**Kick-off: window cleaning robot**

Several appliance brands want a robot that cleans windows by itself, to sell under their own names. Their customers have large or high panes whose outside they can't reach safely. It holds on by suction, drives over the glass and wipes it. We plan for 50,000 a year.

This is a middle-priced product. The brands compare offers closely, so cost counts in every piece, but one robot that falls costs us more than any saving. Each brand wants its own look on top without paying for its own machine.

What it must do:

- Hold on upright, wet glass with 4 kPa of suction, and climb at 50 mm/s or more.
- Work on panes from 400 by 400 mm, framed or frameless, and stop at the edge by itself.
- Stay within 270 by 270 mm, and 80 mm off the glass with its handle at rest and without the lead.
- Weigh at most 1.5 kg dry.
- Carry 55 ml of water, and wet the glass before wiping it.
- Run from the brands' stock adapter, 24 V and 4 A, and take 72 W at work.
- Stay on the glass for at least 15 minutes when the mains fails.
- If it still comes off, hang from a safety line. The line's anchor in the robot must hold 900 N.
- Let the owner pull it off the pane by the handle, with up to 100 N.
- Let the owner take off the wiping surface for washing without tools.

The robot draws in damp air and sometimes drops. Plastic that carries the main electronics must be rated V-0.

We are a plastics moulder with an assembly hall. Our presses mould one colour at a time, and assembly is by hand with electric screwdrivers, so the work should come from few directions.

The designer's answer:

**Gripping and wiping are two jobs**

1. **Load case.** At the mass limit, 1.5 kg and 55 g of water weigh 15.3 N. I take a friction of 0.5 for wet rubber and wet cloth.

2. **Two rubber tracks in openings of a square cloth.** The alternative is two turning discs, 135 mm each at the size limit. They move by slipping on their own wet cloths, so grip and position both depend on the cloth. Tracks keep these apart. They run 190 mm apart, on axles 80.3 mm apart. The cover is 240 mm square, and corner rollers make the whole 245 mm. It turns within a circle of 337 mm, so it can turn on the smallest pane.

3. **The cloth floats.** If it were fixed to the chassis, a thicker or swollen cloth would lift the tracks off the glass. Instead, the pad plate's four posts slide in the chassis, 2 mm out and 1 mm in. A foam ring, 116 by 220 mm, is both its spring and the vacuum's seal.
   - Vacuum on the body: 108 × 212 mm along the seal's middle × 4 kPa = 92 N.
   - Foam: a 1.6 mm bead squeezes it by 56% (8 kPa), the rest by 31% (3 kPa). Over 612 mm of ring that is about 20 N.
   - The four corner probes take 4 N, which leaves 68 N on the tracks.
   - Grip is 0.5 × 68 = 34 N. Climbing needs 15.3 + 0.5 × 20 = 25 N, before the hanging lead and the probes' slight drag.
   - With the pad 1 mm in, the foam presses with about 32 N (on a straight line through these two pressures), so 28 N of grip faces 31 N. The foam must be softer, or the cloth's swelling limited.

**4 kPa in a flat body**

4. **A small, fast fan.** A 60 mm impeller at 29,000 rpm has a tip speed of 91 m/s. With air at 1.2 kg/m³, 4 kPa is 0.40 of density times speed squared, which suits backward-curved blades. Impeller, shroud, bowl and carrier are glass-filled nylon, for stiffness. The carrier's grade is rated V-0, as it holds the fan board. The impeller is moulded round a brass hub, so that the nut clamps only metal. Two rubber rings hold the fan between chassis and cover, and the lower one seals it. The exhaust slots lie outside the foam ring.

**Climbing, and not sliding back**

5. **Worm and planetary gears.** Each track needs 25 / 2 × 15.9 mm = 0.20 N m. A worm stage of 45:1 alone would drive at 280 mm/s, far too fast, with too little torque. A planetary stage of 4.4:1 after it makes 198:1.
   - Speed: 7,600 / 198 = 38 rpm; at 100 mm a turn, 64 mm/s.
   - Torque: 8 mN m × 198 × 0.35 efficiency = 0.55 N m, and 0.90 N m with the 13 mN m that the current limit allows.
   - Planets, at that limit: 0.90 / (3 × 8.25 mm) = 36 N a pin, 18 N a tooth.
   - Worm thrust, at that limit: 0.90 / 4.4 / 11.25 mm = 18 N, taken both ways by a 683 ball bearing.
   - Structure: four lug screws share the 34 N with which the glass pushes each drive up.

   Spur gears would need a brake. The worm's lead angle of 4.1° locks by itself above a friction of about 0.07.

6. **Corded tracks in close tunnels.** The 18 mm EPDM track has T5 teeth and a glass-fibre cord. The tunnel clears it by 1.0 mm at most, less than its 1.2 mm teeth, so it can't jump. This saves a tensioner; the idler simply stands 0.3 mm further off than the track is long.

**Finding the end of the glass**

7. **Sprung probes at the corners.** Optical sensing through clear glass would depend on dirt and water. A probe drops 3 mm off an edge, and its flag enters a photo-interrupter. The edge is then still 28 mm from the cloth's opening, which at 64 mm/s leaves 0.44 s to stop. Round the roller's flat sole runs a 30° cone, 3.5 mm high, so it rides back up. On framed panes the rollers run along the frame, and the rise in motor current shows contact.

**Water ahead of the cloth**

8. **A nozzle at each end.** The robot climbs nose first and comes down backwards, so one nozzle always leads. Its 110° fan dips 20° from 31 mm up, and meets the glass 75 mm ahead of the cloth in a band 260 mm wide. Each nozzle has its own pump and an anti-drip valve.

**When the power or the grip fails**

9. **The lead is the safety line.** A separate rope would be a second thing to tangle. The lead's nylon braid stretches (8 kN a unit of strain), so a fall of twice its length ends with about 710 N at the mass limit. The braid is potted in a stainless ferrule, held by a spring-steel fork under the cover. At 900 N the ferrule's neck, 7.6 mm outside and 5.8 mm inside, carries 48 MPa in a straight pull, against about 200 MPa at yield.

10. **A battery for the fan.** Five cells give 18.5 V × 0.52 Ah = 9.6 Wh. Four larger ones would store as much, but their 14.8 V allows only 23,000 rpm and 2.5 kPa. The tracks would then grip with 17 N against 15.3 N of weight. With an assumed friction, this is too thin above a pavement: the robot could slide off in a power cut.
   - Speed: five cells allow nearly 29,000 rpm, but that would empty them in 12 minutes. The controller holds the fan at 25,000 rpm, which takes 32 W and lasts 18 minutes.
   - Grip: the vacuum is then 3.0 kPa, or 68 N. After foam and probes, 44 N stay on the locked tracks. They grip with 22 N against 15.3 N, and the cloth adds to that.

   The tracks alone hold the robot down to a friction of 0.35. Before release the grip must be tested on wet glass.

**One machine, several brands**

11. **A separate top panel.** Four screws from below and the handle's caps hold it, so a brand can change its colour or pattern and keep the cover. With one-colour presses, the soft strap and the light ring are separate pieces too.

**Making**

- Cover, panel, pad plate and tank: ABS, injection moulded. The cover needs a side core for each spray hole.
- Chassis: PC-ABS V0, moulded, because battery and main board sit on it.
- Drive shells, pulleys, worm wheels and probes: moulded acetal. Only the worm wheel's helical teeth are hobbed, as they wouldn't leave a straight mould. Planets are nylon, which runs well on acetal.
- Worms, impeller hub and ferrule: turned. Motor plates and lead clamp: stamped.
- Tracks and fan rings: compression moulded. Cloth, hook tape and foam: die-cut.
- Bought: motors, pumps, valves, spray tips, battery, bearings, pins and screws. Boards are to be varnished against damp.

**Assembly and service**

1. Fit corner boards and probes to the chassis, then the two finished drives.
2. Stick on the foam ring and hang the pad on its posts.
3. Set in the fan, tank, pumps, nozzles, battery and main board from above. Hoses and plugged harnesses run round the fan.
4. Build the cover with panel, handle, button, loudspeaker and lead, and plug it in.
5. Drive twelve screws from the glass side, through holes in the pad plate. Press on the cloth. All but hoses and harnesses thus goes on the chassis from above or below.

For service, peel off the cloth, undo the same twelve screws and unplug the cover.

**Check**

| Target | Verdict |
|---|---|
| 4 kPa, hold and climb | to be tested; 34 N of grip against 25 N, but 28 N against 31 N with the pad fully in |
| 50 mm/s | met, 64 mm/s |
| 400 mm panes, edges | size met, turns in 337 mm; stopping to be tested |
| 270 × 270 × 80 mm | met, 245 × 245 × 69.5 mm |
| 1.5 kg | to be weighed; estimated at 1.3 kg |
| 55 ml, wetting first | the tank just holds 55 ml, brim full, and must grow a little to cover moulding tolerance; wetting to be tested |
| 24 V, 4 A, 72 W | to be measured; the load budget gives 3 A at work and 3.85 A at worst, a thin margin |
| 15 minutes without mains | 18 by capacity with new cells, to be tested with aged ones; 22 N of grip against 15.3 N, to be tested on wet glass |
| 900 N anchor | the ferrule's neck holds a straight pull; sideways pull, potting, fork and the cover's boss and screws to be worked out and tested |
| 100 N on the handle | to be tested; the strap slides out 13 mm and its middle then stands about 30 mm above its ends, so it pulls with about 120 N at each end |
| Cloth off without tools | met, hook and loop |
| V-0 | met by the chassis, which carries battery and main board, and by the fan carrier. The fan board switches 50 W in damp air and an unrated carrier could feed a fire, so the carrier is a V-0 glass-filled nylon, which costs more a kilo. The small button board sits on unrated plastic |
| Damp air, drops | both to be tested on finished robots |
| Cost | not costed |

Weak spots that stay open:

- The rollers fill the corners, so about 25 mm of each corner of a framed pane stays unwiped; the brands must be asked about it.
- The tank's outlets lie low only with the nose up or the right side down; the route must keep to these, or the pick-up change.
- How the pressure falls off under the cloth decides how much of the foam's 20 N reaches the glass. This must be measured, and the cloth's opening resized if it lifts or drags.
- With the pad fully out, the foam is hardly squeezed except at the bead; if it leaks there, the bead must be higher.

design.py (build123d, millimetres) builds the pieces and their assembly, and ends with product, the parts list, where each made piece names the folder of its shop programs. Its other words: bodies: what moves as one, the first standing still; joins: how the copies of a body hold; joints: a tree, each at 0 in the pose drawn; flexible: thin and springy; stops: copies that meet at the end of a range; couples: gears, screws, belts and cables; rolls: how it runs on the floor; springs: their two ends; cables: drawn only; order: each copy with the way it comes from, and how far; show: about six seconds of the product at work; along: threaded on before the wire is fixed; bends: pressed aside as the other moves; yearly: how many are made in a year; spec: the ratings, loads, sizes and flows of such a product; drives: what moves each axis; tools: tool points with their payload. Part 1 of 3:

FILE: design.py
"""Square window cleaning robot: two tracks, a suction fan, a floating cloth and two spray nozzles.

The pane is the plane z = 0. The robot travels along y, with the button and the tank in front.
"""
import math
from functools import cache

from build123d import *


# ---- General
WALL = 2
THIN_WALL = 1.6
RIB = 1.3
DRAFT = 1
FINE_DRAFT = 0.6
SCREW, PILOT, CLEAR, BOSS = 2.9, 2.3, 3.2, 6  # tapping screw ST2.9 and its holes
SMALL_SCREW, SMALL_PILOT, SMALL_CLEAR, SMALL_BOSS = 2.2, 1.75, 2.4, 4.6  # tapping screw ST2.2 and its holes
WASHER, WIDE_WASHER = (7, 0.5), (9, 0.8)  # ISO 7089 and ISO 7093 for M3: diameter, thickness
PLAY = 0.2  # running clearance between mouldings
SIDES = (1, -1)
QUARTERS = ((1, 1), (-1, 1), (-1, -1), (1, -1))

# ---- Cover: sections are (height, half width, radius of the sides' bow, corner radius)
RIM_Z, SHOULDER_Z, TOP_Z = 16, 50, 58
RIM = (RIM_Z, 120, None, 10)
SHOULDER = (SHOULDER_Z, 115, None, 18)
CROWN = (55, 101.5, 900, 25)
PANEL_HALF, PANEL_BOW, PANEL_CORNER = 87.5, 400, 32
SEAM = 0.2
DECK_Z = TOP_Z - WALL  # the sunk floor under the panel
CEILING_Z = DECK_Z - WALL
RECESS_W, RECESS_Z, RECESS_Y = 42, 23, 116.5  # spray recess in each end wall: width, floor, back
SPRAY_HOLE, SPRAY_FLARE = 10, 13
SWELL = ((0.5, TOP_Z), (4.5, 55.7), (10, 52.8))  # the crown sweeps up to the handle's ends: distance from them, height
LEAD_Y, LEAD_D, COLLAR_D, COLLAR_Z, BUSH_TOP, BUSH_MOUTH = -107, 4.5, 11.4, 53.6, 55.5, 7
LEAD_HOLE, LEAD_SEAT_Z = 10, 46  # the finished lead's Micro-Fit plug passes this hole
FERRULE_D, FERRULE_NECK, FERRULE_NOSE, FERRULE_SOCKET, FERRULE_Z = 9.8, 7.6, 7, 5.8, (43, 52, 53.8)  # its foot, shoulder and mouth
CLAMP_T, CLAMP_SPAN, CLAMP = 1.5, 10, (14.2, -4.5, 8)  # the fork's half width, and its ends from the lead
RIM_TOWERS = [(sx * x, sy * y) for x, y in ((70, 104), (108, 78)) for sx, sy in QUARTERS]  # cover screws
FAN_TOWERS = [(sx * 41, sy * 29) for sx, sy in QUARTERS]  # four more hold the floor up against the vacuum; their heads close the holes
TOWERS = RIM_TOWERS + FAN_TOWERS
TOWER_Z, TOWER_D, TOWER_BORE = 38, 10.4, 7
PANEL_SCREWS = [(sx * 72, sy * 36) for sx, sy in QUARTERS]
PANEL_BOSS_Z = 51
DECK_RIBS_X, DECK_RIBS_Y, DECK_RIB_H, DECK_RIB_END = (-60, -41, 41, 60), (-58, -29, 29, 48), 4, 110

# ---- Panel
GROOVE_PITCH, GROOVE_COUNT, GROOVE_DEPTH = 6.7, 12, 0.5
GROOVE_W, GROOVE_GROWTH = 0.5, 0.1  # width on the diagonals, and what each next groove adds
GROOVE_MARGIN = 1  # left plain round the handle and the filler
SOUND_AT, SOUND_SLOT, SOUND_PITCH = (43, 68.5), (14, 1.6), 4.5
FILLER_AT, FILLER, WELL = (-46.5, 67), (40, 22), (34, 17)
FILLER_TOP, WELL_Z, FILLER_STEP = 59, 55, (1.4, 0.6)
PLUG, PLUG_X, PLUG_TOP, PLUG_TAB, PLUG_NOSE = (28, 15.5), 2.5, 57.5, (7, 5), 5
VENT_X, VENT_D = -4, 2.5
DUCKBILL, DUCKBILL_FLANGE = (2.7, 1.2, 3.2), (3.4, 0.5)  # its neck's diameter and length, its bill's length
SPOUT_X, SPOUT_D, SPOUT_BORE = -2, 16.6, 11

# ---- Handle
HANDLE_HALF, HANDLE_W, CAP_TOP, CAP_DRAFT, CAP_EDGE = 97.5, 28.5, 65, 4, 1.4
FRONT_CAP_Y, REAR_CAP_Y = 63, -76.5
FRONT_POSTS, REAR_POSTS, POST_D = [(-6.5, 67), (6.5, 67), (0, 92.4)], [(-10.4, -80.4), (10.4, -80.4)], 5.6
POST_SEAT_Z = CEILING_Z - 1.5  # under the heads of the handle screws
STRAP_W, STRAP_T = 28, 2.5
STRAP_TOP, STRAP_EDGE = (62, 69.5), (TOP_Z, 61.5)  # heights at the ends and in the middle
STITCH, STITCH_PITCH, STITCH_INSET, STITCH_DEPTH = (0.7, 2.2), 3.2, 2.2, 0.3  # moulded seams along both edges
TONGUE_W, SLIDER_W = 23.4, 14.6  # the front tongue is fast on two posts, the rear one slides between two
STRAP_PULL, CATCH_L = 13, 4.2  # when the strap is lifted it slides so far, until its catch meets the cap's end wall
BUTTON_Y, BUTTON_D, RING_D = 80, 12.5, 16
RING_FOOT_D, RING_BORE, RING_STEP_Z = 18.4, 15.2, 62
BUTTON_FLANGE_Z = (60.3, 61.5)  # 0.5 free under the ring, so that the switch is never held down
SWITCH_W, SWITCH_H, SWITCH_BODY, SWITCH_KNOB, SWITCH_TRAVEL = 6, 7, 3.5, 3.5, 0.25  # tactile switch
THIN_BOARD, BOARD = 1.2, 1.6
BUTTON_BOARD, BUTTON_BOARD_Z, BUTTON_SCREW_X = (52, 15), 48.6, 13
SPEAKER_D, SPEAKER_H, SPEAKER_OPEN = 20, 4, 16.8

# ---- Chassis
BASE_Z, CHASSIS_TOP, RIB_Z = 12, 20, 19
FLOOR_Z = BASE_Z + WALL
RIBS_ACROSS = ((-47, 80), (47, 59), (-66, 86), (66, 86), (-91, 76), (91, 76))  # y and half length
RIBS_ALONG = ((24, 35), (56, 0))  # x, and the y where they start
GRILLE_HOLE, GRILLE_PITCH, GRILLE_RINGS = 2.5, 4.6, 5
EXHAUST, EXHAUST_AT, EXHAUST_PITCH, EXHAUST_COUNT = (16, 3), (70, -20), 6, 8
SEAL, SEAL_W, SEAL_R, SEAL_T = (116, 220), 8, 20, 8  # semi-closed EPDM foam: 3 kPa where it is squeezed to 5.5
SEAL_BEAD, BEAD_H, PLATE_RIB_H = 1.6, 2, 2.5  # a bead on the pad plate squeezes it by 56%, which shuts its cells, and with 8 kPa
GATE_AT, GATE_PAD = (0, -56), 8

# ---- Pad
CLOTH_T, TAPE_T = 4, 0.5
PLATE_Z = CLOTH_T + TAPE_T
PAD_HALF, PAD_INSET, PAD_EDGE, PLATE_RIM_Z = 122, 2, 98, 10.5
INLET, INLET_HOLE, INLET_PITCH, INLET_FIELD = (92, 144), 3, 7, (5, 9)
ACCESS_D = 7.5  # holes in the plate over the cover screws
GUIDES = [(sx * 72, sy * 80) for sx, sy in QUARTERS]
FLOAT = (-2, 1)
GUIDE_SEAT_Z, GUIDE_Z, GUIDE_SKIRT_Z = 8.1, 9.9, 17
GUIDE_D, GUIDE_SKIRT_D, GUIDE_SQUARE = 6, 11, 5.2  # the square keys each post in the plate while its screws are driven
TURRET_ROOF = GUIDE_SKIRT_Z + FLOAT[1]
GUIDE_TOP = TURRET_ROOF + WALL - FLOAT[0]

# ---- Corner probes: each has its own frame, with x pointing out along the diagonal
CORNER = 111
ROLLER_D, ROLLER_H = 23, 9.8
RAMP_ANGLE, RAMP_H = 30, 3.5  # higher than the probe drops, so that it rides back over a glass edge
PROBE_D, PROBE_Z = 20, (10, 14.8)
PROBE_TRAVEL = (-3, 1)
STEM_D, JOURNAL_Z, SLEEVE_D, SLEEVE_TOP = 5.6, 4.2, 9, 21
PROBE_FLOOR = PROBE_Z[0] + 1.2
SKIRT_BORE, SKIRT_Z = PROBE_D + 0.7, 11  # the chassis backs the probe's cup over its whole travel
STEM_TOP = SLEEVE_TOP - PROBE_TRAVEL[0]
SPRING_D, SPRING_WIRE, SPRING_COILS, SPRING_FREE = 12, 0.5, 2, 10  # 0.95 N on the glass
FLAG_W, FLAG_ARM, FLAG_REACH, FORK_X = 6.8, 12, 21.5, -9.5
FLAG_NOSE, FLAG_PILOT_L = 2.4, 9  # the flag and its small screw end within the stem, clear of the cover's sloping corner
CORNER_BOARD, CORNER_BOARD_X, CORNER_BOARD_Z, CORNER_SCREW_Y = (14, 26), -22.5, 17.5, 9.5
INTERRUPTER, INTERRUPTER_X, INTERRUPTER_GAP = (2.6, 5.5, 4.8), -19, 3

# ---- Track drives: x runs forward from the drive axle, y up from it, z outward from the robot's middle
TRACK_Z, TRACK_W, AXLE_HEIGHT, WHEELBASE = 95, 18, 18, 80
BELT_PITCH, PULLEY_TEETH, PULLEY_R, BELT_TOOTH = 5, 20, 15.5, 1.2  # T5 profile
TAKE_UP = 0.3  # the idler stands so much further off than the track is long, which tensions it
CORD_D, CORD_W, CROWNING = 0.8, 15, 0.05
FLANGE_D, FLANGE_BORE, FLANGE_T, PULLEY_SEAT_D, PULLEY_SEAT_L, PULLEY_HUB_END = 33, 13.6, 1.2, 25.4, 2.6, 102.8
PULLEY_Z = (85.5, 104.5)
MODULE, BACKLASH = 0.5, 0.1
WHEEL_TEETH, SUN_TEETH, PLANET_TEETH = 45, 15, 18
RING_TEETH = SUN_TEETH + 2 * PLANET_TEETH
PLANETARY = 1 + RING_TEETH / SUN_TEETH
PLANET_R, PLANET_ANGLES = MODULE * (SUN_TEETH + PLANET_TEETH) / 2, (90, 210, 330)
WORM_D, WORM_LEAD, WORM_SHANK, WORM_JOURNAL = 7, math.pi * MODULE, 7, 3  # one start, right hand
LEAD_ANGLE, WHEEL_BACKLASH = math.degrees(math.atan(MODULE / WORM_D)), 0.03
WORM_X, WORM_THREAD, WORM_BORE, WORM_NECK = (-17.5, 13.2), 10, 10.5, (5.5, 3.6)
BEARING_D, BEARING_W, BEARING_X, BEARING_SHOULDERS = 7, 3, 8.5, (4.2, 5.8)  # ball bearing 683, which takes the worm's thrust both ways
CLIP_GROOVE, CLIP_D, CLIP_T, NOSE_END = 1.9, 4.5, 0.5, 15.4  # retaining ring DIN 6799 1.9
SET_SCREW, SET_SCREW_L, SET_SCREW_X, SHAFT_FLAT = 2, 2.5, -13, 0.85  # on a flat so far from the shaft's axis
WORM_Y, WORM_Z = (MODULE * WHEEL_TEETH + WORM_D) / 2, 67  # the motor cover parts from its shell here
WHEEL_Z, WHEEL_HUB_Z, WHEEL_HUB_D = (64, 70), 65.7, 8.8
SUN_Z, RING_Z, PLANET_Z, CARRIER_Z = 73.5, 74, (74.3, 79.5), (79.7, 81.8)
CARRIER_D, CARRIER_JOURNAL, SQUARE, SQUARE_END = 22, 10, 7, 96
AXLE_D, AXLE_END, DRIVE_AXLE, IDLER_AXLE = 3, 107, 45, 28  # ISO 2338 pins
AXLE_BORE, AXLE_LAND = AXLE_D + 0.12, 8
INNER_Z, OUTER_Z, LID_Z = 82, 108, 60.8  # the outer faces of both shells and of the motor cover
TUNNEL_R, SHELL_WALL, SHELL_FOOT = 18.9, 1.9, -14.2  # too close round the track for a tooth to jump
GEARBOX_R, CHAMBER_R, TROUGH_W, TROUGH_END = 15.8, 13.9, 10, 7
SHELL_SCREWS = [(-28, 0), (-52, 0)]
LID_SCREWS = [(-26.5, WORM_Y + 18.2), (-26.5, WORM_Y - 18.2), (12.4, WORM_Y + 8.6)]
LUG_X, LUG_Y, LUG_T, LUG_INSET = 66, 4, 2.5, 6
MOTOR_D, MOTOR_L, MOTOR_NOSE, MOTOR_SHAFT, MOTOR_SHAFT_L = 27.7, 37.8, (10, 2), 2.3, 12  # 385 motor
MOTOR_X, CRADLE_L, CRADLE_FRONT = -20, 13, 5.4  # the motor's face, and how far its cradle reaches behind and before it
MOTOR_SCREW, MOTOR_SCREW_R, MOTOR_SCREW_DEPTH = 2.5, 8, 3.5  # the two threads in its face
MOTOR_PLATE, MOTOR_PLATE_T, MOTOR_PLATE_EARS = (14, 23), 1, 30.4
DRIVE_Y = WHEELBASE / 2
LUG_HOLES = [(s * x, t * LUG_X) for s, t in QUARTERS for x in (INNER_Z + LUG_INSET, OUTER_Z - LUG_INSET)]

# ---- Fan
FAN_R, FAN_WALL, FAN_Z = 38.8, 1.8, (16.5, 30, 42)  # the bowl's underside, the joint, the carrier's top
FAN_RING_T, FAN_RING_H, FAN_RING_BORE, FAN_SQUEEZE = 3, 8, 66, 0.5
FAN_EARS = [(42.4 * math.cos(math.radians(a)), 42.4 * math.sin(math.radians(a))) for a in (30, 150, 270)]
IMPELLER_D, EYE_D, BLADE_Z, BLADES, BLADE_T = 60, 24, (20.6, 26.6), 9, 1.2
FAN_SHAFT, FAN_STUD, FAN_HUB_R, FAN_SPOKES = 4, 3, 27.2, 12  # the shaft ends in an M3 stud
HUB_Z, HUB_D, HUB_GROOVE = (21, 29.6), 6.5, (5.2, 2)  # the brass hub is clamped between the nut and the shaft's shoulder
HUB_SEAT, HUB_PRESS = 4, 0.012  # it is pressed on a ground seat under that shoulder
STUD_END = HUB_Z[0] - 5
FAN_MOTOR_Z, FAN_BASE_D, FAN_BOLT_R, BELL_D, BELL_Z = 33.8, 24, 8, 27.9, (37.8, 52)
FAN_BOARD_D, FAN_BOARD_BORE, FAN_BOARD_Z = 50, 25, 35.3
NOTCH_D, NOTCH_R, NOTCH_ANGLE = 6, 14, 68  # the motor's leads rise through it to their socket
FAN_BOARD_SCREWS = [(21 * math.cos(math.radians(a)), 21 * math.sin(math.radians(a))) for a in (90, 210, 330)]
FAN_BOLTS = [(FAN_BOLT_R * math.cos(math.radians(a)), FAN_BOLT_R * math.sin(math.radians(a))) for a in (0, 90, 180, 270)]
FAN_BOLT, FAN_BASE_T = 3, 3.5

# ---- Spray: the rear pump and nozzle are the front ones turned half round
TANK_AT, TANK, TANK_TOP, TANK_R = (-34, 77), (50, 54), 46, 5  # 55 ml
TANK_Z = RIB_Z + THIN_WALL
TANK_EARS = [(-18, 109.5), (-64.5, 60.5), (-18, 44.5)]
GASKET_D, GASKET_BORE, GASKET_T, GASKET_SQUEEZE = 18, 10, 4, 1.3  # closed-cell foam
HOSE_D, HOSE_BORE, HOSE_BEND = 5, 3, 7
NIPPLE_D, NIPPLE_BORE, NIPPLE_L, BARB_D, BARB_L = 3.3, 1.5, 5, 3.6, 2
SUPPLY_Z, SPRAY_Z = 24, 31
OUTLET_Y = 57  # both outlets lie in the corner that is lowest, nose up or right side down
REAR_HOSE_WAY = [(-1, OUTLET_Y), (11, 47.5), (49.5, 47.5), (49.5, -68), (-15, -68)]
PUMP_AT, PUMP_HEAD, PUMP_MOTOR, PUMP_Z, PUMP_EAR = (28, 104), (14, 14, 15), (19, 12), 20, (7, -10)
NOZZLE_Y, NOZZLE_FLANGE, NOZZLE_W, NOZZLE_TAB, NOZZLE_SCREW = 111.5, 20.4, 7, (6, 4), (-7.5, 106)  # its gasket lies on NOZZLE_Y
NOZZLE_DROP, NOZZLE_PORT = SPRAY_Z - RIB_Z, NOZZLE_Y - PUMP_AT[1]
VALVE_D, VALVE_X, SOCKET_D, SOCKET_L, SOCKET_PRESS = 7.5, (5, 13), 4, 3.5, 0.08  # anti-drip valve; its spigot and the tip have the same socket
SNOUT_H, TIP_L, TIP_PROUD, ORIFICE, JET_DIP = 1.2, 4, 1.8, 0.5, 20  # the 110 degree fan meets the pane 75 ahead of the cloth, 260 wide

# ---- Electrics
BATTERY_AT, BATTERY, CUSHION_T, CUSHION_SQUEEZE = (34, 72), (52, 30, 24), 3, 1  # the cushion lies on top, under the button board
BATTERY_TOP = RIB_Z + BATTERY[2]
MAIN_BOARD, MAIN_Y, MAIN_Z = (130, 44), -71, 29
MAIN_SCREWS = [(x, y) for x in (-61, 0, 61) for y in (-18, 18)]  # on the board
VACUUM_AT, VACUUM_TAP = (-36, 15), (-36, -41)  # the sensor on the board, its tap in the chassis
SENSOR_PORT, SENSOR_BORE, VACUUM_HOSE = 3, 1, (4.5, 2.5)  # the XGZP6859D's plain port, and the outside and bore of the hose that grips it
MAIN_SOCKETS = {"lead": (50, -17), "battery": (50, 17), "right motor": (61, 0), "left motor": (-61, 0), "fan": (-11, 17.5), "button": (-24, 18),
                "corner 1": (37, 18), "corner 2": (-50, 18), "corner 3": (-50, -18), "corner 4": (37, -18),
                "front pump": (26, 18), "rear pump": (-39, -18), "speaker": (16, 18)}
FAN_SOCKET, BUTTON_SOCKET, CORNER_SOCKET = (0, -19), (-21, -2.5), (-3.2, 0)  # on their boards
PHASE_SOCKET, XH_PITCH = (19.8, 38), 2.5  # radius and angle on the fan board


# ======== Features that many pieces share

def slope(angle):
    return math.tan(math.radians(angle))


def polar(r, angle):
    return r * math.cos(math.radians(angle)), r * math.sin(math.radians(angle))


def level(z):
    return Plane.XY.offset(z)


def cones(points, d, z0, z1, draft=0):
    """Round solids at the points: d across at z0, narrowing toward z1 by the draft."""
    length, r = abs(z1 - z0), d / 2
    planes = [Plane((x, y, z0), x_dir=(1, 0, 0), z_dir=(0, 0, z1 - z0)) for x, y in points]
    return [Solid.make_cone(r, r - length * slope(draft), length, p) if draft else Solid.make_cylinder(r, length, p) for p in planes]


def rounds(points, d, z0, z1, draft=0):
    add(cones(points, d, z0, z1, draft))


def holes(points, d, z0, z1, draft=0):
    add(cones(points, d, z0, z1, draft), mode=Mode.SUBTRACT)


def pilots(points, d, z0, z1):
    """Deep holes for tapping screws: drafted, and d across where the thread bites."""
    holes(points, d + 0.1, z0, z1, DRAFT)


def tapered(outline, z0, z1, draft=0):
    """The outline's faces raised or sunk from z0 to z1, narrowing by the draft."""
    solids = [Solid.extrude(face.translate((0, 0, z0)), (0, 0, z1 - z0)) for face in outline.faces()]
    neutral = Plane((0, 0, z0), z_dir=(0, 0, z1 - z0))
    return [s.draft([f for f in s.faces() if abs(f.normal_at().Z) < 0.5], neutral, draft) if draft else s for s in solids]


def prism(outline, z0, z1, draft=0, mode=Mode.ADD):
    add(tapered(outline, z0, z1, draft), mode=mode)


def pocket(outline, z0, z1, draft=0):
    prism(outline, z0, z1, draft, Mode.SUBTRACT)


def boxes(*spans, r=0):
    """One outline from rectangles (x0, x1, y0, y1), with its corners rounded by r."""
    with BuildSketch() as outline:
        for x0, x1, y0, y1 in spans:
            with Locations(((x0 + x1) / 2, (y0 + y1) / 2)):
                Rectangle(abs(x1 - x0), abs(y1 - y0))
        if r:
            fillet(outline.vertices(), r)
    return outline.sketch


def plate(size, at=(0, 0), r=0, grow=0):
    """A rectangle about a point, grown all round."""
    (x, y), (w, h) = at, (size[0] / 2 + grow, size[1] / 2 + grow)
    return boxes((x - w, x + w, y - h, y + h), r=r and r + grow)


def oval(size, at=(0, 0), grow=0, turn=0):
    with BuildSketch() as outline:
        with Locations(at):
            SlotOverall(size[0] + 2 * grow, size[1] + 2 * grow, rotation=turn)
    return outline.sketch


def turned(*profile, mode=Mode.ADD):
    """A profile of (radius, height) revolved about z."""
    section = Face(Wire.make_polygon([(r, 0, z) for r, z in profile]))
    revolve(section, Axis.Z, mode=mode)


def ribs(spans, z0, z1, draft=DRAFT):
    """Straight ribs (x0, x1, y0, y1), each drafted on its own."""
    add([solid for span in spans for solid in tapered(boxes(span), z0, z1, draft)])


def bar(d, start, end):
    way = Vector(end) - Vector(start)
    return Solid.make_cylinder(d / 2, way.length, Plane(start, z_dir=way))


def nipple(at, way):
    """A barbed hose nipple and its bore, which reaches 3 into the wall behind it."""
    root, way, crest = Vector(at), Vector(way), NIPPLE_L - BARB_L
    profile = (0, -1), (NIPPLE_D, -1), (NIPPLE_D, crest - 0.3), (BARB_D, crest), (HOSE_BORE, NIPPLE_L), (0, NIPPLE_L)
    section = Face(Wire.make_polygon([(d / 2, 0, z) for d, z in profile]))
    add(Plane(root, z_dir=way) * Solid.revolve(section, 360, Axis.Z))
    add(bar(NIPPLE_BORE, root - way * 3, root + way * NIPPLE_L), mode=Mode.SUBTRACT)


ORIGIN = [(0, 0)]


# ======== Cover, panel and handle

def bowed_square(z, half, bow, corner):
    """A square with bowed (or straight) sides and round corners."""
    if bow:
        back = bow - half
        centre = (math.sqrt(2 * (bow - corner) ** 2 - back ** 2) - back) / 2
        lean = math.degrees(math.atan2(centre, centre + back))
    else:
        centre, lean = half - corner, 0
    rim = [Vector(centre, centre, z) + Vector(*polar(corner, a)) for a in (lean, 45, 90 - lean)]
    side = [Vector(rim[0].X, -rim[0].Y, z), Vector(half, 0, z), rim[0]]
    edges = []
    for turn in (0, 90, 180, 270):
        a, b = ([p.rotate(Axis.Z, turn) for p in points] for points in (side, rim))
        edges += [Edge.make_three_point_arc(*a) if bow else Edge.make_line(a[0], a[2]), Edge.make_three_point_arc(*b)]
    return Wire(edges)


def inset(section, by, dz=0):
    z, half, bow, corner = section
    return z + dz, half - by, bow, corner - by


def wall_section(z, by=0):
    """The cover's sloping wall at a height, moved inward."""
    share = (z - RIM_Z) / (SHOULDER_Z - RIM_Z)
    return inset((z, RIM[1] + share * (SHOULDER[1] - RIM[1]), None, RIM[3] + share * (SHOULDER[3] - RIM[3])), by)


def lofted(*sections):
    return Solid.make_loft([bowed_square(*s) for s in sections], ruled=len(sections) == 2)


def panel_outline(grow=0):
    return Face(bowed_square(*inset((0, PANEL_HALF, PANEL_BOW, PANEL_CORNER), -grow)))


def handle_outline(grow=0):
    return oval((2 * HANDLE_HALF, HANDLE_W), grow=grow, turn=90)


def spray_recesses(grow=0):
    return boxes(*[(-RECESS_W / 2 - grow, RECESS_W / 2 + grow, s * (RECESS_Y - grow), s * (RECESS_Y + 10)) for s in SIDES], r=1 + grow)


def spray_hole(side):
    """It flares outward, to let the fan of spray pass."""
    inner, flare, land = SPRAY_HOLE / 2, SPRAY_FLARE / 2, 0.5 - WALL
    profile = (0, land - 1), (inner, land - 1), (inner, land), (flare, 0), (flare, 30), (0, 30)
    section = Face(Wire.make_polygon([(r, 0, z) for r, z in profile]))
    return Plane((0, side * RECESS_Y, SPRAY_Z), z_dir=(0, side, 0)) * Solid.revolve(section, 360, Axis.Z)


def swell():
    with BuildPart() as blend:
        with BuildSketch(Plane.XZ):
            with BuildLine():
                arc = ThreePointArc(*[(HANDLE_W / 2 + out, z) for out, z in SWELL])
                Polyline(arc @ 1, (0, SWELL[-1][1]), (0, TOP_Z), arc @ 0)
            make_face()
        revolve(axis=Axis.Z)
    return blend.part


def sound_slots():
    with BuildSketch() as slots:
        with Locations(SOUND_AT), GridLocations(0, SOUND_PITCH, 1, 3):
            SlotOverall(*SOUND_SLOT)
    return slots.sketch


CLAMP_SCREWS = [(s * CLAMP_SPAN, LEAD_Y) for s in SIDES]


def cover_room():
    """The hollow under the cover, round the sunk deck, the spray recesses, the lead's collar, the ribs and the bosses."""
    top = (TOP_Z, PANEL_HALF + 1.2, PANEL_BOW, PANEL_CORNER + 1.2)
    shoulder = wall_section(SHOULDER_Z - 1.6, WALL)
    with BuildPart() as room:
        add(lofted(wall_section(RIM_Z - 1, WALL), shoulder))
        add(lofted(shoulder, inset(CROWN, 0.5, -WALL), inset(top, 0.4, -WALL)))
        pocket(panel_outline(WALL + SEAM), CEILING_Z, TOP_Z)
        pocket(handle_outline(0.3), CEILING_Z, TOP_Z)
        pocket(spray_recesses(WALL), RECESS_Z - WALL, SHOULDER_Z - 4, -DRAFT)
        for s in SIDES:  # lead-in for the nozzles' gaskets
            edge = [(-RECESS_W, s * (RECESS_Y - WALL + dy), RECESS_Z - WALL + dz) for dy, dz in ((1.1, 0), (-0.2, 1.3), (-0.2, 0))]
            add(Solid.extrude(Face(Wire.make_polygon(edge)), (2 * RECESS_W, 0, 0)))
        holes([(0, LEAD_Y)], LEAD_HOLE + 2 * WALL + 0.4, LEAD_SEAT_Z, TOP_Z, -DRAFT)  # the lead's anchor, tied to the rear wall and the deck
        holes(CLAMP_SCREWS, BOSS, LEAD_SEAT_Z, TOP_Z, -DRAFT)
        for web in ((-CLAMP_SPAN, CLAMP_SPAN, LEAD_Y - 1.4, LEAD_Y + 1.4), (-4.5, 4.5, -RIM[1], LEAD_Y), (-0.7, 0.7, LEAD_Y, -PANEL_HALF)):
            pocket(boxes(web), LEAD_SEAT_Z, TOP_Z, -DRAFT)
        holes(TOWERS, BOSS + 0.1, TOWER_Z, TOP_Z, -FINE_DRAFT)
        half = RIB / 2 - 0.1
        grid = [(x - half, x + half, -DECK_RIB_END, max(DECK_RIBS_Y)) for x in DECK_RIBS_X] + [(-DECK_RIB_END, DECK_RIB_END, y - half, y + half) for y in DECK_RIBS_Y]
        for rib in grid:
            pocket(boxes(rib), CEILING_Z - DECK_RIB_H, TOP_Z, -DRAFT)
    return room.part


@cache
def make_cover():
    top = (TOP_Z, PANEL_HALF + 1.2, PANEL_BOW, PANEL_CORNER + 1.2)
    posts, board_bosses = FRONT_POSTS + REAR_POSTS, [(s * BUTTON_SCREW_X, BUTTON_Y) for s in SIDES]
    with BuildPart() as cover:
        add(lofted(RIM, SHOULDER))
        add(lofted(SHOULDER, CROWN, top))
        fillet([e for e in cover.edges() if abs(e.center().Z - SHOULDER_Z) < 0.01], 2)
        add([swell().translate((0, s * (HANDLE_HALF - HANDLE_W / 2), 0)) for s in SIDES])
        pocket(spray_recesses(), RECESS_Z, SHOULDER_Z, -DRAFT)
        rounds([(0, LEAD_Y)], COLLAR_D, COLLAR_Z, SHOULDER_Z, -15)
        add(cover_room(), mode=Mode.SUBTRACT)
        pocket(panel_outline(SEAM), DECK_Z, TOP_Z + 1)
        pocket(handle_outline(-1.7), DECK_Z, TOP_Z + 1)

        # holes for the lead and the sprays
        holes([(0, LEAD_Y)], LEAD_HOLE, LEAD_SEAT_Z, TOP_Z, -FINE_DRAFT)
        add([spray_hole(s) for s in SIDES], mode=Mode.SUBTRACT)

        # fan seat and battery holders under the deck
        with BuildSketch(mode=Mode.PRIVATE) as seat:
            for start in (25, 115, 205, 295):  # the air leaves between the four arcs
                SlotArc(Edge.make_circle(FAN_R - 1, start_angle=start, end_angle=start + 40), THIN_WALL)
        prism(seat.sketch, CEILING_Z, FAN_Z[2] + FAN_RING_T - FAN_SQUEEZE, FINE_DRAFT)
        holders = [(x - RIB / 2, x + RIB / 2, BATTERY_AT[1] - 12, BATTERY_AT[1] - 2) for x in (BATTERY_AT[0] - 16, BATTERY_AT[0] + 24)]
        ribs(holders, CEILING_Z, BATTERY_TOP + CUSHION_T - CUSHION_SQUEEZE, FINE_DRAFT)

        # screw bosses
        pilots(RIM_TOWERS, PILOT, TOWER_Z, TOWER_Z + 11)
        pilots(FAN_TOWERS, PILOT, TOWER_Z, CEILING_Z)
        pilots(CLAMP_SCREWS, PILOT, LEAD_SEAT_Z, LEAD_SEAT_Z + 5.6)
        rounds(PANEL_SCREWS, SMALL_BOSS + 2 * WALL, CEILING_Z, PANEL_BOSS_Z - THIN_WALL, DRAFT)
        holes(PANEL_SCREWS, SMALL_BOSS + 0.6, DECK_Z, PANEL_BOSS_Z, DRAFT)
        holes(PANEL_SCREWS, SMALL_CLEAR, PANEL_BOSS_Z, PANEL_BOSS_Z - THIN_WALL)
        rounds(posts, BOSS + 0.6, CEILING_Z + 0.5, POST_SEAT_Z)
        holes(posts, CLEAR, POST_SEAT_Z, DECK_Z)
        rounds(board_bosses, SMALL_BOSS, CEILING_Z, BUTTON_BOARD_Z + THIN_BOARD, DRAFT)
        holes(board_bosses, SMALL_PILOT, BUTTON_BOARD_Z + THIN_BOARD, DECK_Z)

        # openings in the deck, and the loudspeaker's seat
        rounds([SOUND_AT], SPEAKER_D + 3, CEILING_Z, CEILING_Z - 2)
        holes([SOUND_AT], SPEAKER_D + 0.2, CEILING_Z, CEILING_Z - 3)
        holes([SOUND_AT], SPEAKER_OPEN, CEILING_Z, DECK_Z)
        holes([(0, BUTTON_Y)], RING_BORE, CEILING_Z, DECK_Z)
        pocket(oval(FILLER, FILLER_AT, 0.2), CEILING_Z, DECK_Z)
    return cover.part


def chevrons():
    """Grooves at 45 degrees, in four nests of V that point at the middle and widen away from the diagonals."""
    reach = PANEL_HALF + 5
    with BuildSketch() as grooves:
        for turn in (45, -45):
            Rectangle(3 * reach, GROOVE_W, rotation=turn)
        for k in range(1, GROOVE_COUNT + 1):
            half = (GROOVE_W + k * GROOVE_GROWTH) / math.sqrt(2)
            near, far = k * GROOVE_PITCH - half, k * GROOVE_PITCH + half
            with PolarLocations(0, 4):
                Polygon((near, 0), (reach, near - reach), (reach, far - reach), (far, 0), (reach, reach - far), (reach, reach - near), align=None)
    return grooves.sketch


@cache
def make_panel():
    with BuildPart() as panel:
        prism(panel_outline(), DECK_Z, TOP_Z)
        pocket(sound_slots(), DECK_Z, TOP_Z)
        pocket(oval(FILLER, FILLER_AT, 0.15), DECK_Z, TOP_Z)
        holes([(0, BUTTON_Y)], RING_BORE - 2, DECK_Z, TOP_Z)
        holes(FRONT_POSTS[:2] + REAR_POSTS, POST_D + 0.2, DECK_Z, TOP_Z)
        pocket(plate((RING_BORE - 5, 8), (0, BUTTON_Y + 6)), DECK_Z, TOP_Z)
        rounds(PANEL_SCREWS, SMALL_BOSS, DECK_Z, PANEL_BOSS_Z, DRAFT)
        holes(PANEL_SCREWS, SMALL_PILOT, PANEL_BOSS_Z, DECK_Z + 0.5)
        pocket(chevrons() - handle_outline(GROOVE_MARGIN) - oval(FILLER, FILLER_AT, GROOVE_MARGIN), TOP_Z - GROOVE_DEPTH, TOP_Z)
    return panel.part


def cap_outline(edge, grow=0):
    """One end of the handle, from its square edge at y = edge to its round tip."""
    way = math.copysign(1, edge)
    return handle_outline(grow) & boxes((-HANDLE_W, HANDLE_W, edge - way * grow, way * 2 * HANDLE_HALF))


def handle_cap(edge, posts, tongue):
    way, roof = math.copysign(1, edge), CAP_TOP - THIN_WALL
    with BuildPart() as cap:
        prism(cap_outline(edge), TOP_Z, CAP_TOP, CAP_DRAFT)
        fillet(cap.edges().group_by(Axis.Z)[-1], CAP_EDGE)
        pocket(cap_outline(edge, -THIN_WALL), TOP_Z, roof, CAP_DRAFT)
        mouth = TOP_Z + STRAP_T + 0.3
        pocket(boxes((-tongue / 2 - 0.2, tongue / 2 + 0.2, edge - way, edge + way * 3)), TOP_Z, mouth)
        rounds(posts, POST_D, roof, DECK_Z, DRAFT)
        prism(boxes(*[(x - 0.5, x + 0.5, y, edge + way) for x, y in posts[:2]]), roof, mouth)  # ribs to the end wall
        for x, y in posts[2:]:
            prism(boxes((x - 0.5, x + 0.5, y, HANDLE_HALF - 1.2)), roof, mouth)
        pilots(posts, PILOT, DECK_Z, roof)
    return cap.part


def make_front_cap():
    with BuildPart() as cap:
        add(handle_cap(FRONT_CAP_Y, FRONT_POSTS, TONGUE_W))
        holes([(0, BUTTON_Y)], RING_D + 0.1, CAP_TOP - THIN_WALL, CAP_TOP)
    return cap.part


def make_rear_cap():
    return handle_cap(REAR_CAP_Y, REAR_POSTS, SLIDER_W)


def strap_arch(heights, width, short=0):
    """All that lies under an arch between the two caps."""
    rear, front = REAR_CAP_Y + 0.3 + short, FRONT_CAP_Y - 0.3 - short
    with BuildPart() as arch:
        with BuildSketch(Plane.YZ):
            with BuildLine():
                ThreePointArc((rear, heights[0]), ((rear + front) / 2, heights[1]), (front, heights[0]))
                Polyline((front, heights[0]), (front, DECK_Z), (rear, DECK_Z), (rear, heights[0]))
            make_face()
        extrude(amount=width / 2, both=True)
    return arch.part


def make_strap():
    rear, front = REAR_CAP_Y + 0.3, FRONT_CAP_Y - 0.3
    with BuildPart() as strap:
        prism(boxes((-STRAP_W / 2, STRAP_W / 2, rear, front)), TOP_Z, STRAP_TOP[1] + 1, 2)
        add(strap_arch(STRAP_TOP, 2 * STRAP_W), mode=Mode.INTERSECT)
        fillet(strap.faces().filter_by(GeomType.CYLINDER).edges().filter_by(lambda e: e.length > 2 * STRAP_W), 1)
        with BuildSketch(mode=Mode.PRIVATE) as seams:
            with Locations((0, (rear + front) / 2)), GridLocations(STRAP_W - 2 * STITCH_INSET - 1, STITCH_PITCH, 2, int((front - rear) / STITCH_PITCH) - 1):
                Rectangle(*STITCH)
        add(Part(tapered(seams.sketch, TOP_Z, STRAP_TOP[1] + 1)) - strap_arch([z - STITCH_DEPTH for z in STRAP_TOP], 2 * STRAP_W), mode=Mode.SUBTRACT)
        catch = REAR_CAP_Y - THIN_WALL - STRAP_PULL
        with BuildSketch(mode=Mode.PRIVATE) as tongues:
            add(boxes((-TONGUE_W / 2, TONGUE_W / 2, front - 2, BUTTON_Y - 6), (-SLIDER_W / 2, SLIDER_W / 2, catch - CATCH_L, rear + 2)))
            add(handle_outline(-THIN_WALL - 0.6), mode=Mode.INTERSECT)
            with Locations((0, BUTTON_Y)):
                Circle(RING_FOOT_D / 2 + 0.3, mode=Mode.SUBTRACT)
            with Locations(FRONT_POSTS[:2]):
                Circle(POST_D / 2 + 0.1, mode=Mode.SUBTRACT)
        prism(tongues.sketch, TOP_Z, TOP_Z + STRAP_T)
        prism(tongues.sketch & boxes((-STRAP_W, STRAP_W, catch, -HANDLE_HALF)), TOP_Z + STRAP_T, CAP_TOP - THIN_WALL - 0.3)
        add(strap_arch(STRAP_EDGE, 2 * STRAP_W, 3), mode=Mode.SUBTRACT)
        hollow = tapered(boxes((-STRAP_W / 2 + STRAP_T, STRAP_W / 2 - STRAP_T, rear + 6, front - 6)), TOP_Z, STRAP_TOP[1], 2)[0]
        add(hollow & strap_arch([z - STRAP_T for z in STRAP_TOP], STRAP_W), mode=Mode.SUBTRACT)
    return strap.part


def make_light_ring():
    bore, shoulder = BUTTON_D / 2 + PLAY / 2, CAP_TOP - THIN_WALL
    with BuildPart() as ring:
        turned((RING_BORE / 2, TOP_Z), (RING_FOOT_D / 2, TOP_Z), (RING_FOOT_D / 2 - 0.1, shoulder), (RING_D / 2, shoulder), (RING_D / 2, CAP_TOP),
               (bore, CAP_TOP), (bore, RING_STEP_Z), (RING_BORE / 2 - 0.1, RING_STEP_Z))
    return ring.part


def make_button():
    r, flange, tip = BUTTON_D / 2, RING_BORE / 2 - 0.3, BUTTON_BOARD_Z + THIN_BOARD + SWITCH_H
    low, high = BUTTON_FLANGE_Z
    with BuildPart() as button:
        turned((0, tip), (1.4, tip), (1.5, CAP_TOP - 1.4), (r - 1.3, CAP_TOP - 1.4), (r - 1.2, low), (flange, low),
               (flange, high), (r, high), (r, CAP_TOP - 0.3), (r - 0.3, CAP_TOP), (0, CAP_TOP))
    return button.part


def make_filler():
    spout, under = [(SPOUT_X, 0)], WELL_Z - 2.5
    with BuildPart() as filler:
        prism(oval(FILLER), DECK_Z, FILLER_TOP, 2)
        fillet(filler.edges().group_by(Axis.Z)[-1], 0.7)
        prism(oval(FILLER, grow=0.1), CEILING_Z, DECK_Z)
        prism(oval(FILLER, grow=1.5), under, CEILING_Z)
        pocket(oval(FILLER, grow=-FILLER_STEP[0]), FILLER_TOP, FILLER_TOP - FILLER_STEP[1], 20)
        pocket(oval(WELL), FILLER_TOP, WELL_Z, 3)
        rounds(spout, SPOUT_D, under, TANK_TOP + GASKET_T - GASKET_SQUEEZE, DRAFT)
        holes(spout, SPOUT_BORE, WELL_Z, TANK_TOP, FINE_DRAFT)
    return filler.part


def make_filler_plug():
    stopper, foot = [(SPOUT_X, 0)], WELL_Z - 5
    nose, half = PLUG_X - PLUG[0] / 2, PLUG[1] / 2
    with BuildSketch() as outline:
        add(boxes((nose, PLUG_X + PLUG[0] / 2 - half, -half, half)))
        chamfer(outline.vertices().group_by(Axis.X)[0], PLUG_NOSE)
        fillet(outline.vertices().filter_by(lambda v: v.X < PLUG_X), 3)
        with Locations((PLUG_X + PLUG[0] / 2 - half, 0)):
            Circle(half)
    with BuildPart() as plug:
        prism(outline.sketch, WELL_Z, PLUG_TOP)
        fillet(plug.edges().group_by(Axis.Z)[-1], 0.6)
        prism(oval(PLUG_TAB, (nose + 0.5, 0)), PLUG_TOP - 1.6, PLUG_TOP - 0.6)
        rounds(stopper, SPOUT_BORE + 0.5, WELL_Z, foot, 2)
        rounds(stopper, SPOUT_BORE + 0.8, foot + 2, foot + 1, 20)  # sealing ring
        holes(stopper, SPOUT_BORE - 3, foot, WELL_Z, 2)
        holes([(VENT_X, 0)], VENT_D, PLUG_TOP, WELL_Z)
    return plug.part


def make_lead_bush():
    """It caps the ferrule, so that the lead bends over its soft, flared mouth."""
    (_, foot, seat), r, bore, lip = FERRULE_Z, LEAD_HOLE / 2 + 0.2, FERRULE_NOSE / 2 - 0.1, LEAD_D / 2
    with BuildPart() as bush:
        turned((bore, foot), (r - 0.3, foot), (r, foot + 0.4), (r, COLLAR_Z), (r - 0.3, BUSH_TOP), (BUSH_MOUTH / 2, BUSH_TOP),
               (lip, seat + 0.6), (lip, seat), (bore, seat))
        fillet(bush.edges().group_by(Axis.Z)[-1].sort_by(SortBy.RADIUS)[-1], 0.6)
    return bush.part


def make_lead_ferrule():
    """The lead's load-bearing braid is spread and potted in its socket, so that the power cores pass free of load."""
    (foot, shoulder, mouth), r, neck, nose = FERRULE_Z, FERRULE_D / 2, FERRULE_NECK / 2, FERRULE_NOSE / 2
    bore, socket, groove = LEAD_D / 2 + 0.05, FERRULE_SOCKET / 2, LEAD_SEAT_Z - CLAMP_T - 0.05
    with BuildPart() as ferrule:
        turned((socket, foot), (r - 0.3, foot), (r, foot + 0.3), (r, groove), (neck, groove), (neck, LEAD_SEAT_Z + 0.05), (r, LEAD_SEAT_Z + 0.05), (r, shoulder),
               (nose, shoulder), (nose, mouth - 0.2), (nose - 0.2, mouth), (bore + 0.6, mouth), (bore, mouth - 0.6), (bore, shoulder - 1 + (socket - bore) / slope(59)),
               (socket, shoulder - 1))
    return ferrule.part


def clamp_outline():
    (half, rear, front), slot = CLAMP, FERRULE_NECK / 2 + 0.1
    with BuildSketch() as outline:
        add(boxes((-half, half, rear, front)))
        add(boxes((-slot, slot, rear, slot)), mode=Mode.SUBTRACT)
        fillet(outline.vertices().filter_by(lambda v: abs(v.Y - slot) < 0.01), slot - 0.2)
        fillet(outline.vertices().filter_by(lambda v: abs(v.Y - rear) < 0.01 or abs(v.X) > half - 0.01), 1.5)
        with Locations([(s * CLAMP_SPAN, 0) for s in SIDES]):
            Circle(CLEAR / 2, mode=Mode.SUBTRACT)
    return outline.sketch


def make_lead_clamp():  # a steel fork in the ferrule's groove
    return cut_from_sheet(clamp_outline(), CLAMP_T)


# ======== Chassis, pad and corner probes

def corner_frame(k):
    """The frame of corner k, counted anticlockwise from the front right."""
    return Location((QUARTERS[k][0] * CORNER, QUARTERS[k][1] * CORNER, 0), (0, 0, 45 + 90 * k))


def at_corners(*points):
    return [tuple((corner_frame(k) * Pos(x, y)).position)[:2] for k in range(4) for x, y in points]


def both_ends(*points):
    """Points in front, and the same turned half round."""
    return [(s * x, s * y) for s in SIDES for x, y in points]


CORNER_SCREWS = at_corners(*[(CORNER_BOARD_X, s * CORNER_SCREW_Y) for s in SIDES])
PUMP_SCREWS = both_ends((PUMP_AT[0] + PUMP_EAR[0], PUMP_AT[1] + PUMP_EAR[1]))
BOARD_BOSSES = [(x, MAIN_Y + y) for x, y in MAIN_SCREWS]


def drive_windows(gearbox_from, grow=0):
    """Openings for both tracks and the gearboxes inboard of them."""
    end, spans = DRIVE_Y + TUNNEL_R + SHELL_WALL + 0.5 + grow, []
    for s in SIDES:
        spans += [(s * (INNER_Z - 0.5 - grow), s * (OUTER_Z + 0.5 + grow), -end, end),
                  (s * (LID_Z - 0.5 - grow), s * INNER_Z, gearbox_from - grow, DRIVE_Y + GEARBOX_R + 0.6 + grow)]
    return boxes(*spans, r=1.5)


def ring_of(outline, grow, by):
    with BuildSketch() as ring:
        add(outline(grow))
        add(outline(grow - by), mode=Mode.SUBTRACT)
    return ring.sketch


def seal_outline(grow=0):
    return plate(SEAL, r=SEAL_R, grow=grow)


def chassis_body():
    """The chassis' outside: it rises to the cover's rim and on inside it as a lip."""
    waist = wall_section(RIM_Z, WALL + PLAY)
    return lofted(inset(waist, 0.4, BASE_Z - RIM_Z), waist) + lofted(waist, wall_section(CHASSIS_TOP, WALL + PLAY))


@cache
def make_chassis():
    corners, well_r = at_corners((0, 0)), FAN_R + FAN_RING_T - 0.2
    lug_z = AXLE_HEIGHT + LUG_Y
    with BuildSketch() as skirts:
        with Locations(corners):
            Circle(SKIRT_BORE / 2 + WALL)
        add(Face(bowed_square(*inset((0, *RIM[1:]), WALL + PLAY + 0.5))), mode=Mode.INTERSECT)
    with BuildPart() as chassis:
        add(chassis_body())
        pocket(Face(bowed_square(*inset((0, *RIM[1:]), 4.4))), CHASSIS_TOP, FLOOR_Z, DRAFT)

        # raised corners, with the probes' skirts and sleeves and the forks that guide their flags
        rounds(corners, SKIRT_BORE + 2 * WALL + 0.2, FLOOR_Z, RIM_Z + WALL, DRAFT)
        add(chassis_body(), mode=Mode.INTERSECT)
        prism(skirts.sketch, BASE_Z, SKIRT_Z)
        holes(corners, SKIRT_BORE, SKIRT_Z, RIM_Z, FINE_DRAFT)
        rounds(corners, SLEEVE_D, RIM_Z, PROBE_FLOOR + PROBE_TRAVEL[1], DRAFT)
        rounds(corners, SLEEVE_D, RIM_Z + WALL, SLEEVE_TOP)
        holes(corners, STEM_D + 1.5 * PLAY, PROBE_FLOOR, SLEEVE_TOP, 0.8)
        rounds(at_corners(*[(FORK_X, s * (FLAG_W / 2 + 1.4)) for s in SIDES]), 2.4, RIM_Z + WALL, STEM_TOP + 3, FINE_DRAFT)

        # stiffening ribs, the fan's well and the battery's pocket
        ribs([(-half, half, y - RIB / 2, y + RIB / 2) for y, half in RIBS_ACROSS], FLOOR_Z, RIB_Z)
        ribs([(sx * x - RIB / 2, sx * x + RIB / 2, sy * start, sy * 116) for x, start in RIBS_ALONG for sx, sy in QUARTERS if start], FLOOR_Z, RIB_Z)
        ribs([(s * x - RIB / 2, s * x + RIB / 2, -116, 116) for x, start in RIBS_ALONG for s in SIDES if not start], FLOOR_Z, RIB_Z)
        ribs([(math.copysign(31, x), math.copysign(RIBS_ALONG[1][0], x), y - RIB / 2, y + RIB / 2) for x, y in FAN_TOWERS], FLOOR_Z, RIB_Z)
        rounds(ORIGIN, 2 * (well_r + 1.9), FLOOR_Z, FLOOR_Z + FAN_RING_H, DRAFT)
        holes(ORIGIN, 2 * well_r + 0.16, FLOOR_Z + FAN_RING_H, FLOOR_Z, FINE_DRAFT)
        (bx, by), (bw, bl, _) = BATTERY_AT, BATTERY
        fence = [(bx + s * (bw / 2 + 0.2), bx + s * (bw / 2 + 1.8), by - 10, by + 1) for s in SIDES]
        fence += [(bx - 16, bx + 16, by + s * (bl / 2 + 0.2), by + s * (bl / 2 + 1.8)) for s in SIDES]
        ribs(fence, FLOOR_Z, RIB_Z + BATTERY[2] / 2, FINE_DRAFT)

        # towers for the cover's screws, and turrets for the pad's guides
        rounds(TOWERS, TOWER_D + 0.4, FLOOR_Z, TOWER_Z + 1.2, FINE_DRAFT)
        holes(TOWERS, TOWER_BORE + 0.2, BASE_Z, TOWER_Z - WALL, FINE_DRAFT)
        holes(TOWERS, BOSS + 0.4, TOWER_Z + 1.2, TOWER_Z, 8)
        holes(TOWERS, CLEAR, TOWER_Z - WALL, TOWER_Z)
        rounds(GUIDES, GUIDE_SKIRT_D + 4.2, FLOOR_Z, TURRET_ROOF + WALL, DRAFT)
        holes(GUIDES, GUIDE_SKIRT_D + 0.6, BASE_Z, TURRET_ROOF, FINE_DRAFT)
        holes(GUIDES, GUIDE_D + 2 * PLAY, TURRET_ROOF, TURRET_ROOF + WALL)

        # screw bosses: places, diameter, top, pilot hole and its floor
        blind = BASE_Z + 1.2
        bosses = ((LUG_HOLES, BOSS, lug_z, PILOT, blind), (TANK_EARS + both_ends(NOZZLE_SCREW), SMALL_BOSS, RIB_Z, SMALL_PILOT, blind), (BOARD_BOSSES, BOSS, MAIN_Z, PILOT, blind),
                  (PUMP_SCREWS, SMALL_BOSS, PUMP_Z, SMALL_PILOT, blind),
                  (CORNER_SCREWS, SMALL_BOSS, CORNER_BOARD_Z, SMALL_PILOT, BASE_Z))
        add([solid for places, d, top, _, _ in bosses for solid in cones(places, d + 0.2, FLOOR_Z, top, FINE_DRAFT)])
        for places, _, top, pilot, floor in bosses:
            pilots(places, pilot, top, floor)

        # pump cradles, nozzle sockets, the vacuum tap and the pad for the sprue
        for s in SIDES:
            x, y, half = s * (PUMP_AT[0] + PUMP_HEAD[0] + 9), s * PUMP_AT[1], PUMP_MOTOR[1] / 2
            ribs([(x - 0.8, x + 0.8, y - half - 2.6, y + half + 2.6)], FLOOR_Z, PUMP_Z + 8, FINE_DRAFT)
            pocket(plate((3, 2 * half + 0.4), (x, y)), PUMP_Z + 8, PUMP_Z, FINE_DRAFT)
            tab = (NOZZLE_TAB[0], THIN_WALL), (0, s * (NOZZLE_Y - THIN_WALL / 2))
            prism(plate(*tab, grow=1.7), FLOOR_Z, RIB_Z, FINE_DRAFT)
            pocket(plate(*tab, grow=0.15), RIB_Z, FLOOR_Z, FINE_DRAFT)
        rounds([VACUUM_TAP], BARB_D, FLOOR_Z, FLOOR_Z + NIPPLE_L + 1, 3)  # a plain cone: the vacuum draws its hose on
        holes([VACUUM_TAP], NIPPLE_BORE, BASE_Z, FLOOR_Z + NIPPLE_L + 1)
        rounds([GATE_AT], GATE_PAD, BASE_Z, SKIRT_Z, 30)

        # drive windows, the fan's grille and the exhaust slots
        pocket(drive_windows(DRIVE_Y + LID_SCREWS[1][0] - 4), BASE_Z, FLOOR_Z)
        holes([polar(k * GRILLE_PITCH, a * 60 / k) for k in range(1, GRILLE_RINGS + 1) for a in range(6 * k)], GRILLE_HOLE, BASE_Z, FLOOR_Z)
        with BuildSketch(level(BASE_Z)):
            with Locations([(s * EXHAUST_AT[0], EXHAUST_AT[1]) for s in SIDES]), GridLocations(0, EXHAUST_PITCH, 1, EXHAUST_COUNT):
                SlotOverall(*EXHAUST)
        extrude(amount=WALL, mode=Mode.SUBTRACT)
    return chassis.part

def pad_outline(half_x, half_y, grow=0):
    """A square whose corners are cut away round the rollers."""
    edge = PAD_EDGE + grow
    return boxes((-half_x - grow, half_x + grow, -edge, edge), (-edge, edge, -half_y - grow, half_y + grow), r=2.4)


def plate_outline(grow=0):
    return pad_outline(PAD_HALF, PAD_HALF - PAD_INSET, grow)


def pad_windows(grow=0):
    return drive_windows(DRIVE_Y - GEARBOX_R - 0.6, grow)


def cloth_outline():
    with BuildSketch() as cloth:
        add(pad_outline(PAD_HALF - PAD_INSET, PAD_HALF))
        add(pad_windows(0.5), mode=Mode.SUBTRACT)
        add(plate(INLET, r=12), mode=Mode.SUBTRACT)
    return cloth.sketch


def tape_outline():
    with BuildSketch() as tape:
        add(pad_outline(PAD_HALF - PAD_INSET, PAD_HALF - PAD_INSET, -1))
        add(pad_windows(1), mode=Mode.SUBTRACT)
        add(plate(INLET, r=12, grow=1), mode=Mode.SUBTRACT)
        with Locations(GUIDES):
            Circle(WIDE_WASHER[0] / 2 + 1.5, mode=Mode.SUBTRACT)
        with Locations(RIM_TOWERS):
            Circle(ACCESS_D / 2 + 1, mode=Mode.SUBTRACT)
    return tape.sketch


def cut_from_sheet(outline, thickness):
    with BuildPart() as piece:
        prism(outline, 0, thickness)
    return piece.part


def make_cloth():
    return cut_from_sheet(cloth_outline(), CLOTH_T)


def make_hook_tape():
    return cut_from_sheet(tape_outline(), TAPE_T)


def make_pad_seal():
    return cut_from_sheet(ring_of(seal_outline, 0, SEAL_W), SEAL_T)


@cache
def make_pad_plate():
    top, (columns, rows) = PLATE_Z + WALL, INLET_FIELD
    field = [(sx * (i + 0.8) * INLET_PITCH, sy * (j + 0.8) * INLET_PITCH) for i in range(columns) for j in range(rows) for sx, sy in QUARTERS]
    with BuildPart() as pad:
        prism(plate_outline(), PLATE_Z, PLATE_RIM_Z, DRAFT)
        pocket(plate_outline(-WALL), PLATE_RIM_Z, top, DRAFT)
        prism(ring_of(seal_outline, (SEAL_BEAD - SEAL_W) / 2, SEAL_BEAD), top, top + BEAD_H, 3)
        prism(ring_of(seal_outline, -SEAL_W - 1, RIB), top, top + PLATE_RIB_H)  # keeps the seal from being sucked in
        (beside, beyond), end = (side / 2 + 1.5 for side in SEAL), PAD_HALF - PAD_INSET - 1
        spans = [(sx * beside, sx * (PAD_HALF - 1), sy * 91 - RIB / 2, sy * 91 + RIB / 2) for sx, sy in QUARTERS]
        spans += [(x - RIB / 2, x + RIB / 2, s * (91 if abs(x) > beside else beyond), s * end) for x in (-84, -60.5, -28, 0, 28, 60.5, 84) for s in SIDES]
        across, along = (side / 2 - SEAL_W - 1 - RIB / 2 for side in SEAL)
        spans += [(-across, across, y - RIB / 2, y + RIB / 2) for y in (-INLET[1] / 2, 0, INLET[1] / 2)] + [(-RIB / 2, RIB / 2, -along, along)]
        prism(boxes(*spans), top, top + PLATE_RIB_H)
        rounds(GUIDES, WIDE_WASHER[0] + 5, top, GUIDE_Z, DRAFT)
        holes(GUIDES, WIDE_WASHER[0] + 1.2, PLATE_Z, GUIDE_SEAT_Z, DRAFT)
        for at in GUIDES:
            pocket(plate((GUIDE_SQUARE + PLAY, GUIDE_SQUARE + PLAY), at, 0.4), GUIDE_SEAT_Z, GUIDE_Z)
        pocket(pad_windows(), PLATE_Z, top)
        holes(field, INLET_HOLE, PLATE_Z, top)
        holes(TOWERS, ACCESS_D, PLATE_Z, top)
    return pad.part


def make_guide_post():
    r, skirt, floor = GUIDE_D / 2, GUIDE_SKIRT_D / 2, GUIDE_Z + THIN_WALL
    with BuildPart() as post:
        turned((0, GUIDE_Z), (skirt, GUIDE_Z), (skirt - 0.08, GUIDE_SKIRT_Z), (skirt - 1.1, GUIDE_SKIRT_Z), (skirt - 1.2, floor), (r + 0.05, floor),
               (r - 0.05, GUIDE_TOP - 0.3), (r - 0.35, GUIDE_TOP), (0, GUIDE_TOP))
        prism(plate((GUIDE_SQUARE, GUIDE_SQUARE), r=0.5), GUIDE_Z, GUIDE_SEAT_Z + 0.05)
        chamfer(post.edges().group_by(Axis.Z)[0], 0.3)
        holes(ORIGIN, PILOT, GUIDE_SEAT_Z, GUIDE_TOP)
    return post.part


def make_probe():
    r, stem, (foot, top), step = PROBE_D / 2, STEM_D / 2, PROBE_Z, STEM_TOP - FLAG_PILOT_L
    with BuildPart() as probe:
        turned((PILOT / 2, JOURNAL_Z), (stem - 0.3, JOURNAL_Z), (stem - 0.06, JOURNAL_Z + 0.3), (stem, foot), (r, foot), (r - 0.06, top), (r - 1.5, top),
               (r - 1.6, PROBE_FLOOR), (stem, PROBE_FLOOR), (stem - 0.12, STEM_TOP), (0, STEM_TOP), (0, step), (PILOT / 2, step))
        pilots(ORIGIN, SMALL_PILOT, STEM_TOP, step)
    return probe.part


def make_roller():
    r, bore, seat = ROLLER_D / 2, STEM_D / 2 + PLAY / 2, WASHER[0] / 2 + 0.4
    sole, inside = r - 0.1 - RAMP_H / slope(RAMP_ANGLE), r - THIN_WALL - 0.1
    with BuildPart() as roller:
        turned((seat + 0.06, 0), (sole, 0), (r - 0.1, RAMP_H), (r, ROLLER_H), (r - THIN_WALL, ROLLER_H), (inside, RAMP_H + 0.9), (seat + 1.7, 2),
               (seat + 1.6, JOURNAL_Z + 1.8), (bore + 1.7, JOURNAL_Z + 1.8), (bore + THIN_WALL, ROLLER_H), (bore + 0.07, ROLLER_H), (bore, JOURNAL_Z + PLAY),
               (seat, JOURNAL_Z + PLAY))
        fillet([e for e in roller.edges().filter_by(GeomType.CIRCLE) if abs(e.arc_center.Z - RAMP_H) < 0.01], 0.5)
    return roller.part


def make_flag():
    centre = FLAG_NOSE - FLAG_W / 2
    with BuildPart() as flag:
        with BuildSketch(level(STEM_TOP)):
            with Locations((centre, 0)):
                Circle(FLAG_W / 2)
            add(boxes((-FLAG_ARM, centre, -FLAG_W / 2, FLAG_W / 2), (-FLAG_REACH, -FLAG_ARM, -0.7, 0.7)))
            Circle(SMALL_CLEAR / 2 - 0.05, mode=Mode.SUBTRACT)
        extrude(amount=THIN_WALL)
        prism(boxes((-FLAG_REACH, -FLAG_ARM + 2, -0.7, 0.7)), STEM_TOP + THIN_WALL, STEM_TOP + THIN_WALL + 1.4)
    return flag.part


def make_probe_spring():
    with BuildPart() as spring:
        rounds(ORIGIN, SPRING_D, 0, RIM_Z - PROBE_FLOOR)
        holes(ORIGIN, SPRING_D - 2 * SPRING_WIRE, 0, RIM_Z - PROBE_FLOOR)
    return spring.part


# ======== Track drive: worm 45:1, planetary 4.4:1, toothed pulleys and a corded rubber track

def drive_frame(side, z=0):
    """The frame of a drive's turning pieces. The left ones are the right ones turned half round."""
    return Location(Plane((side * z, DRIVE_Y, AXLE_HEIGHT), x_dir=(0, side, 0), z_dir=(side, 0, 0)))


def spun(points, count):
    return [[Vector(p).rotate(Axis.Z, k * 360 / count) for p in points] for k in range(count)]


def gear_outline(teeth, addendum=1, dedendum=1.25, thinner=BACKLASH / 2, turn=0):
    """Involute teeth of 20 degrees, with one at the angle turn."""
    pitch = MODULE * teeth / 2
    base, tip, root = pitch * math.cos(math.radians(20)), pitch + addendum * MODULE, pitch - dedendum * MODULE

    def flank(r, way):
        roll, at_pitch = math.acos(min(base / r, 1)), math.radians(20)
        half = (math.pi * MODULE / 2 - thinner) / (2 * pitch) + math.tan(at_pitch) - at_pitch - math.tan(roll) + roll
        return polar(r, turn + way * math.degrees(half))

    low = max(base, root)
    radii = (root, low, (low + tip) / 2, tip)
    all_teeth, edges = spun([flank(r, -1) for r in radii] + [flank(r, 1) for r in radii[::-1]], teeth), []
    for p, following in zip(all_teeth, all_teeth[1:] + all_teeth[:1]):
        edges += [Edge.make_three_point_arc(*p[1:4]), Edge.make_line(p[3], p[4]), Edge.make_three_point_arc(*p[4:7]), Edge.make_line(p[7], following[0])]
        if low > root:
            edges += [Edge.make_line(p[0], p[1]), Edge.make_line(p[6], p[7])]
    return Face(Wire(edges))


def axle_bore(start, end, middle):
    """A straight land that runs on the axle, relieved toward both ends."""
    r, low, high = AXLE_BORE / 2, middle - AXLE_LAND / 2, middle + AXLE_LAND / 2
    turned((0, start), (r + (low - start) * slope(DRAFT), start), (r, low), (r, high), (r + (end - high) * slope(DRAFT), end), (0, end), mode=Mode.SUBTRACT)
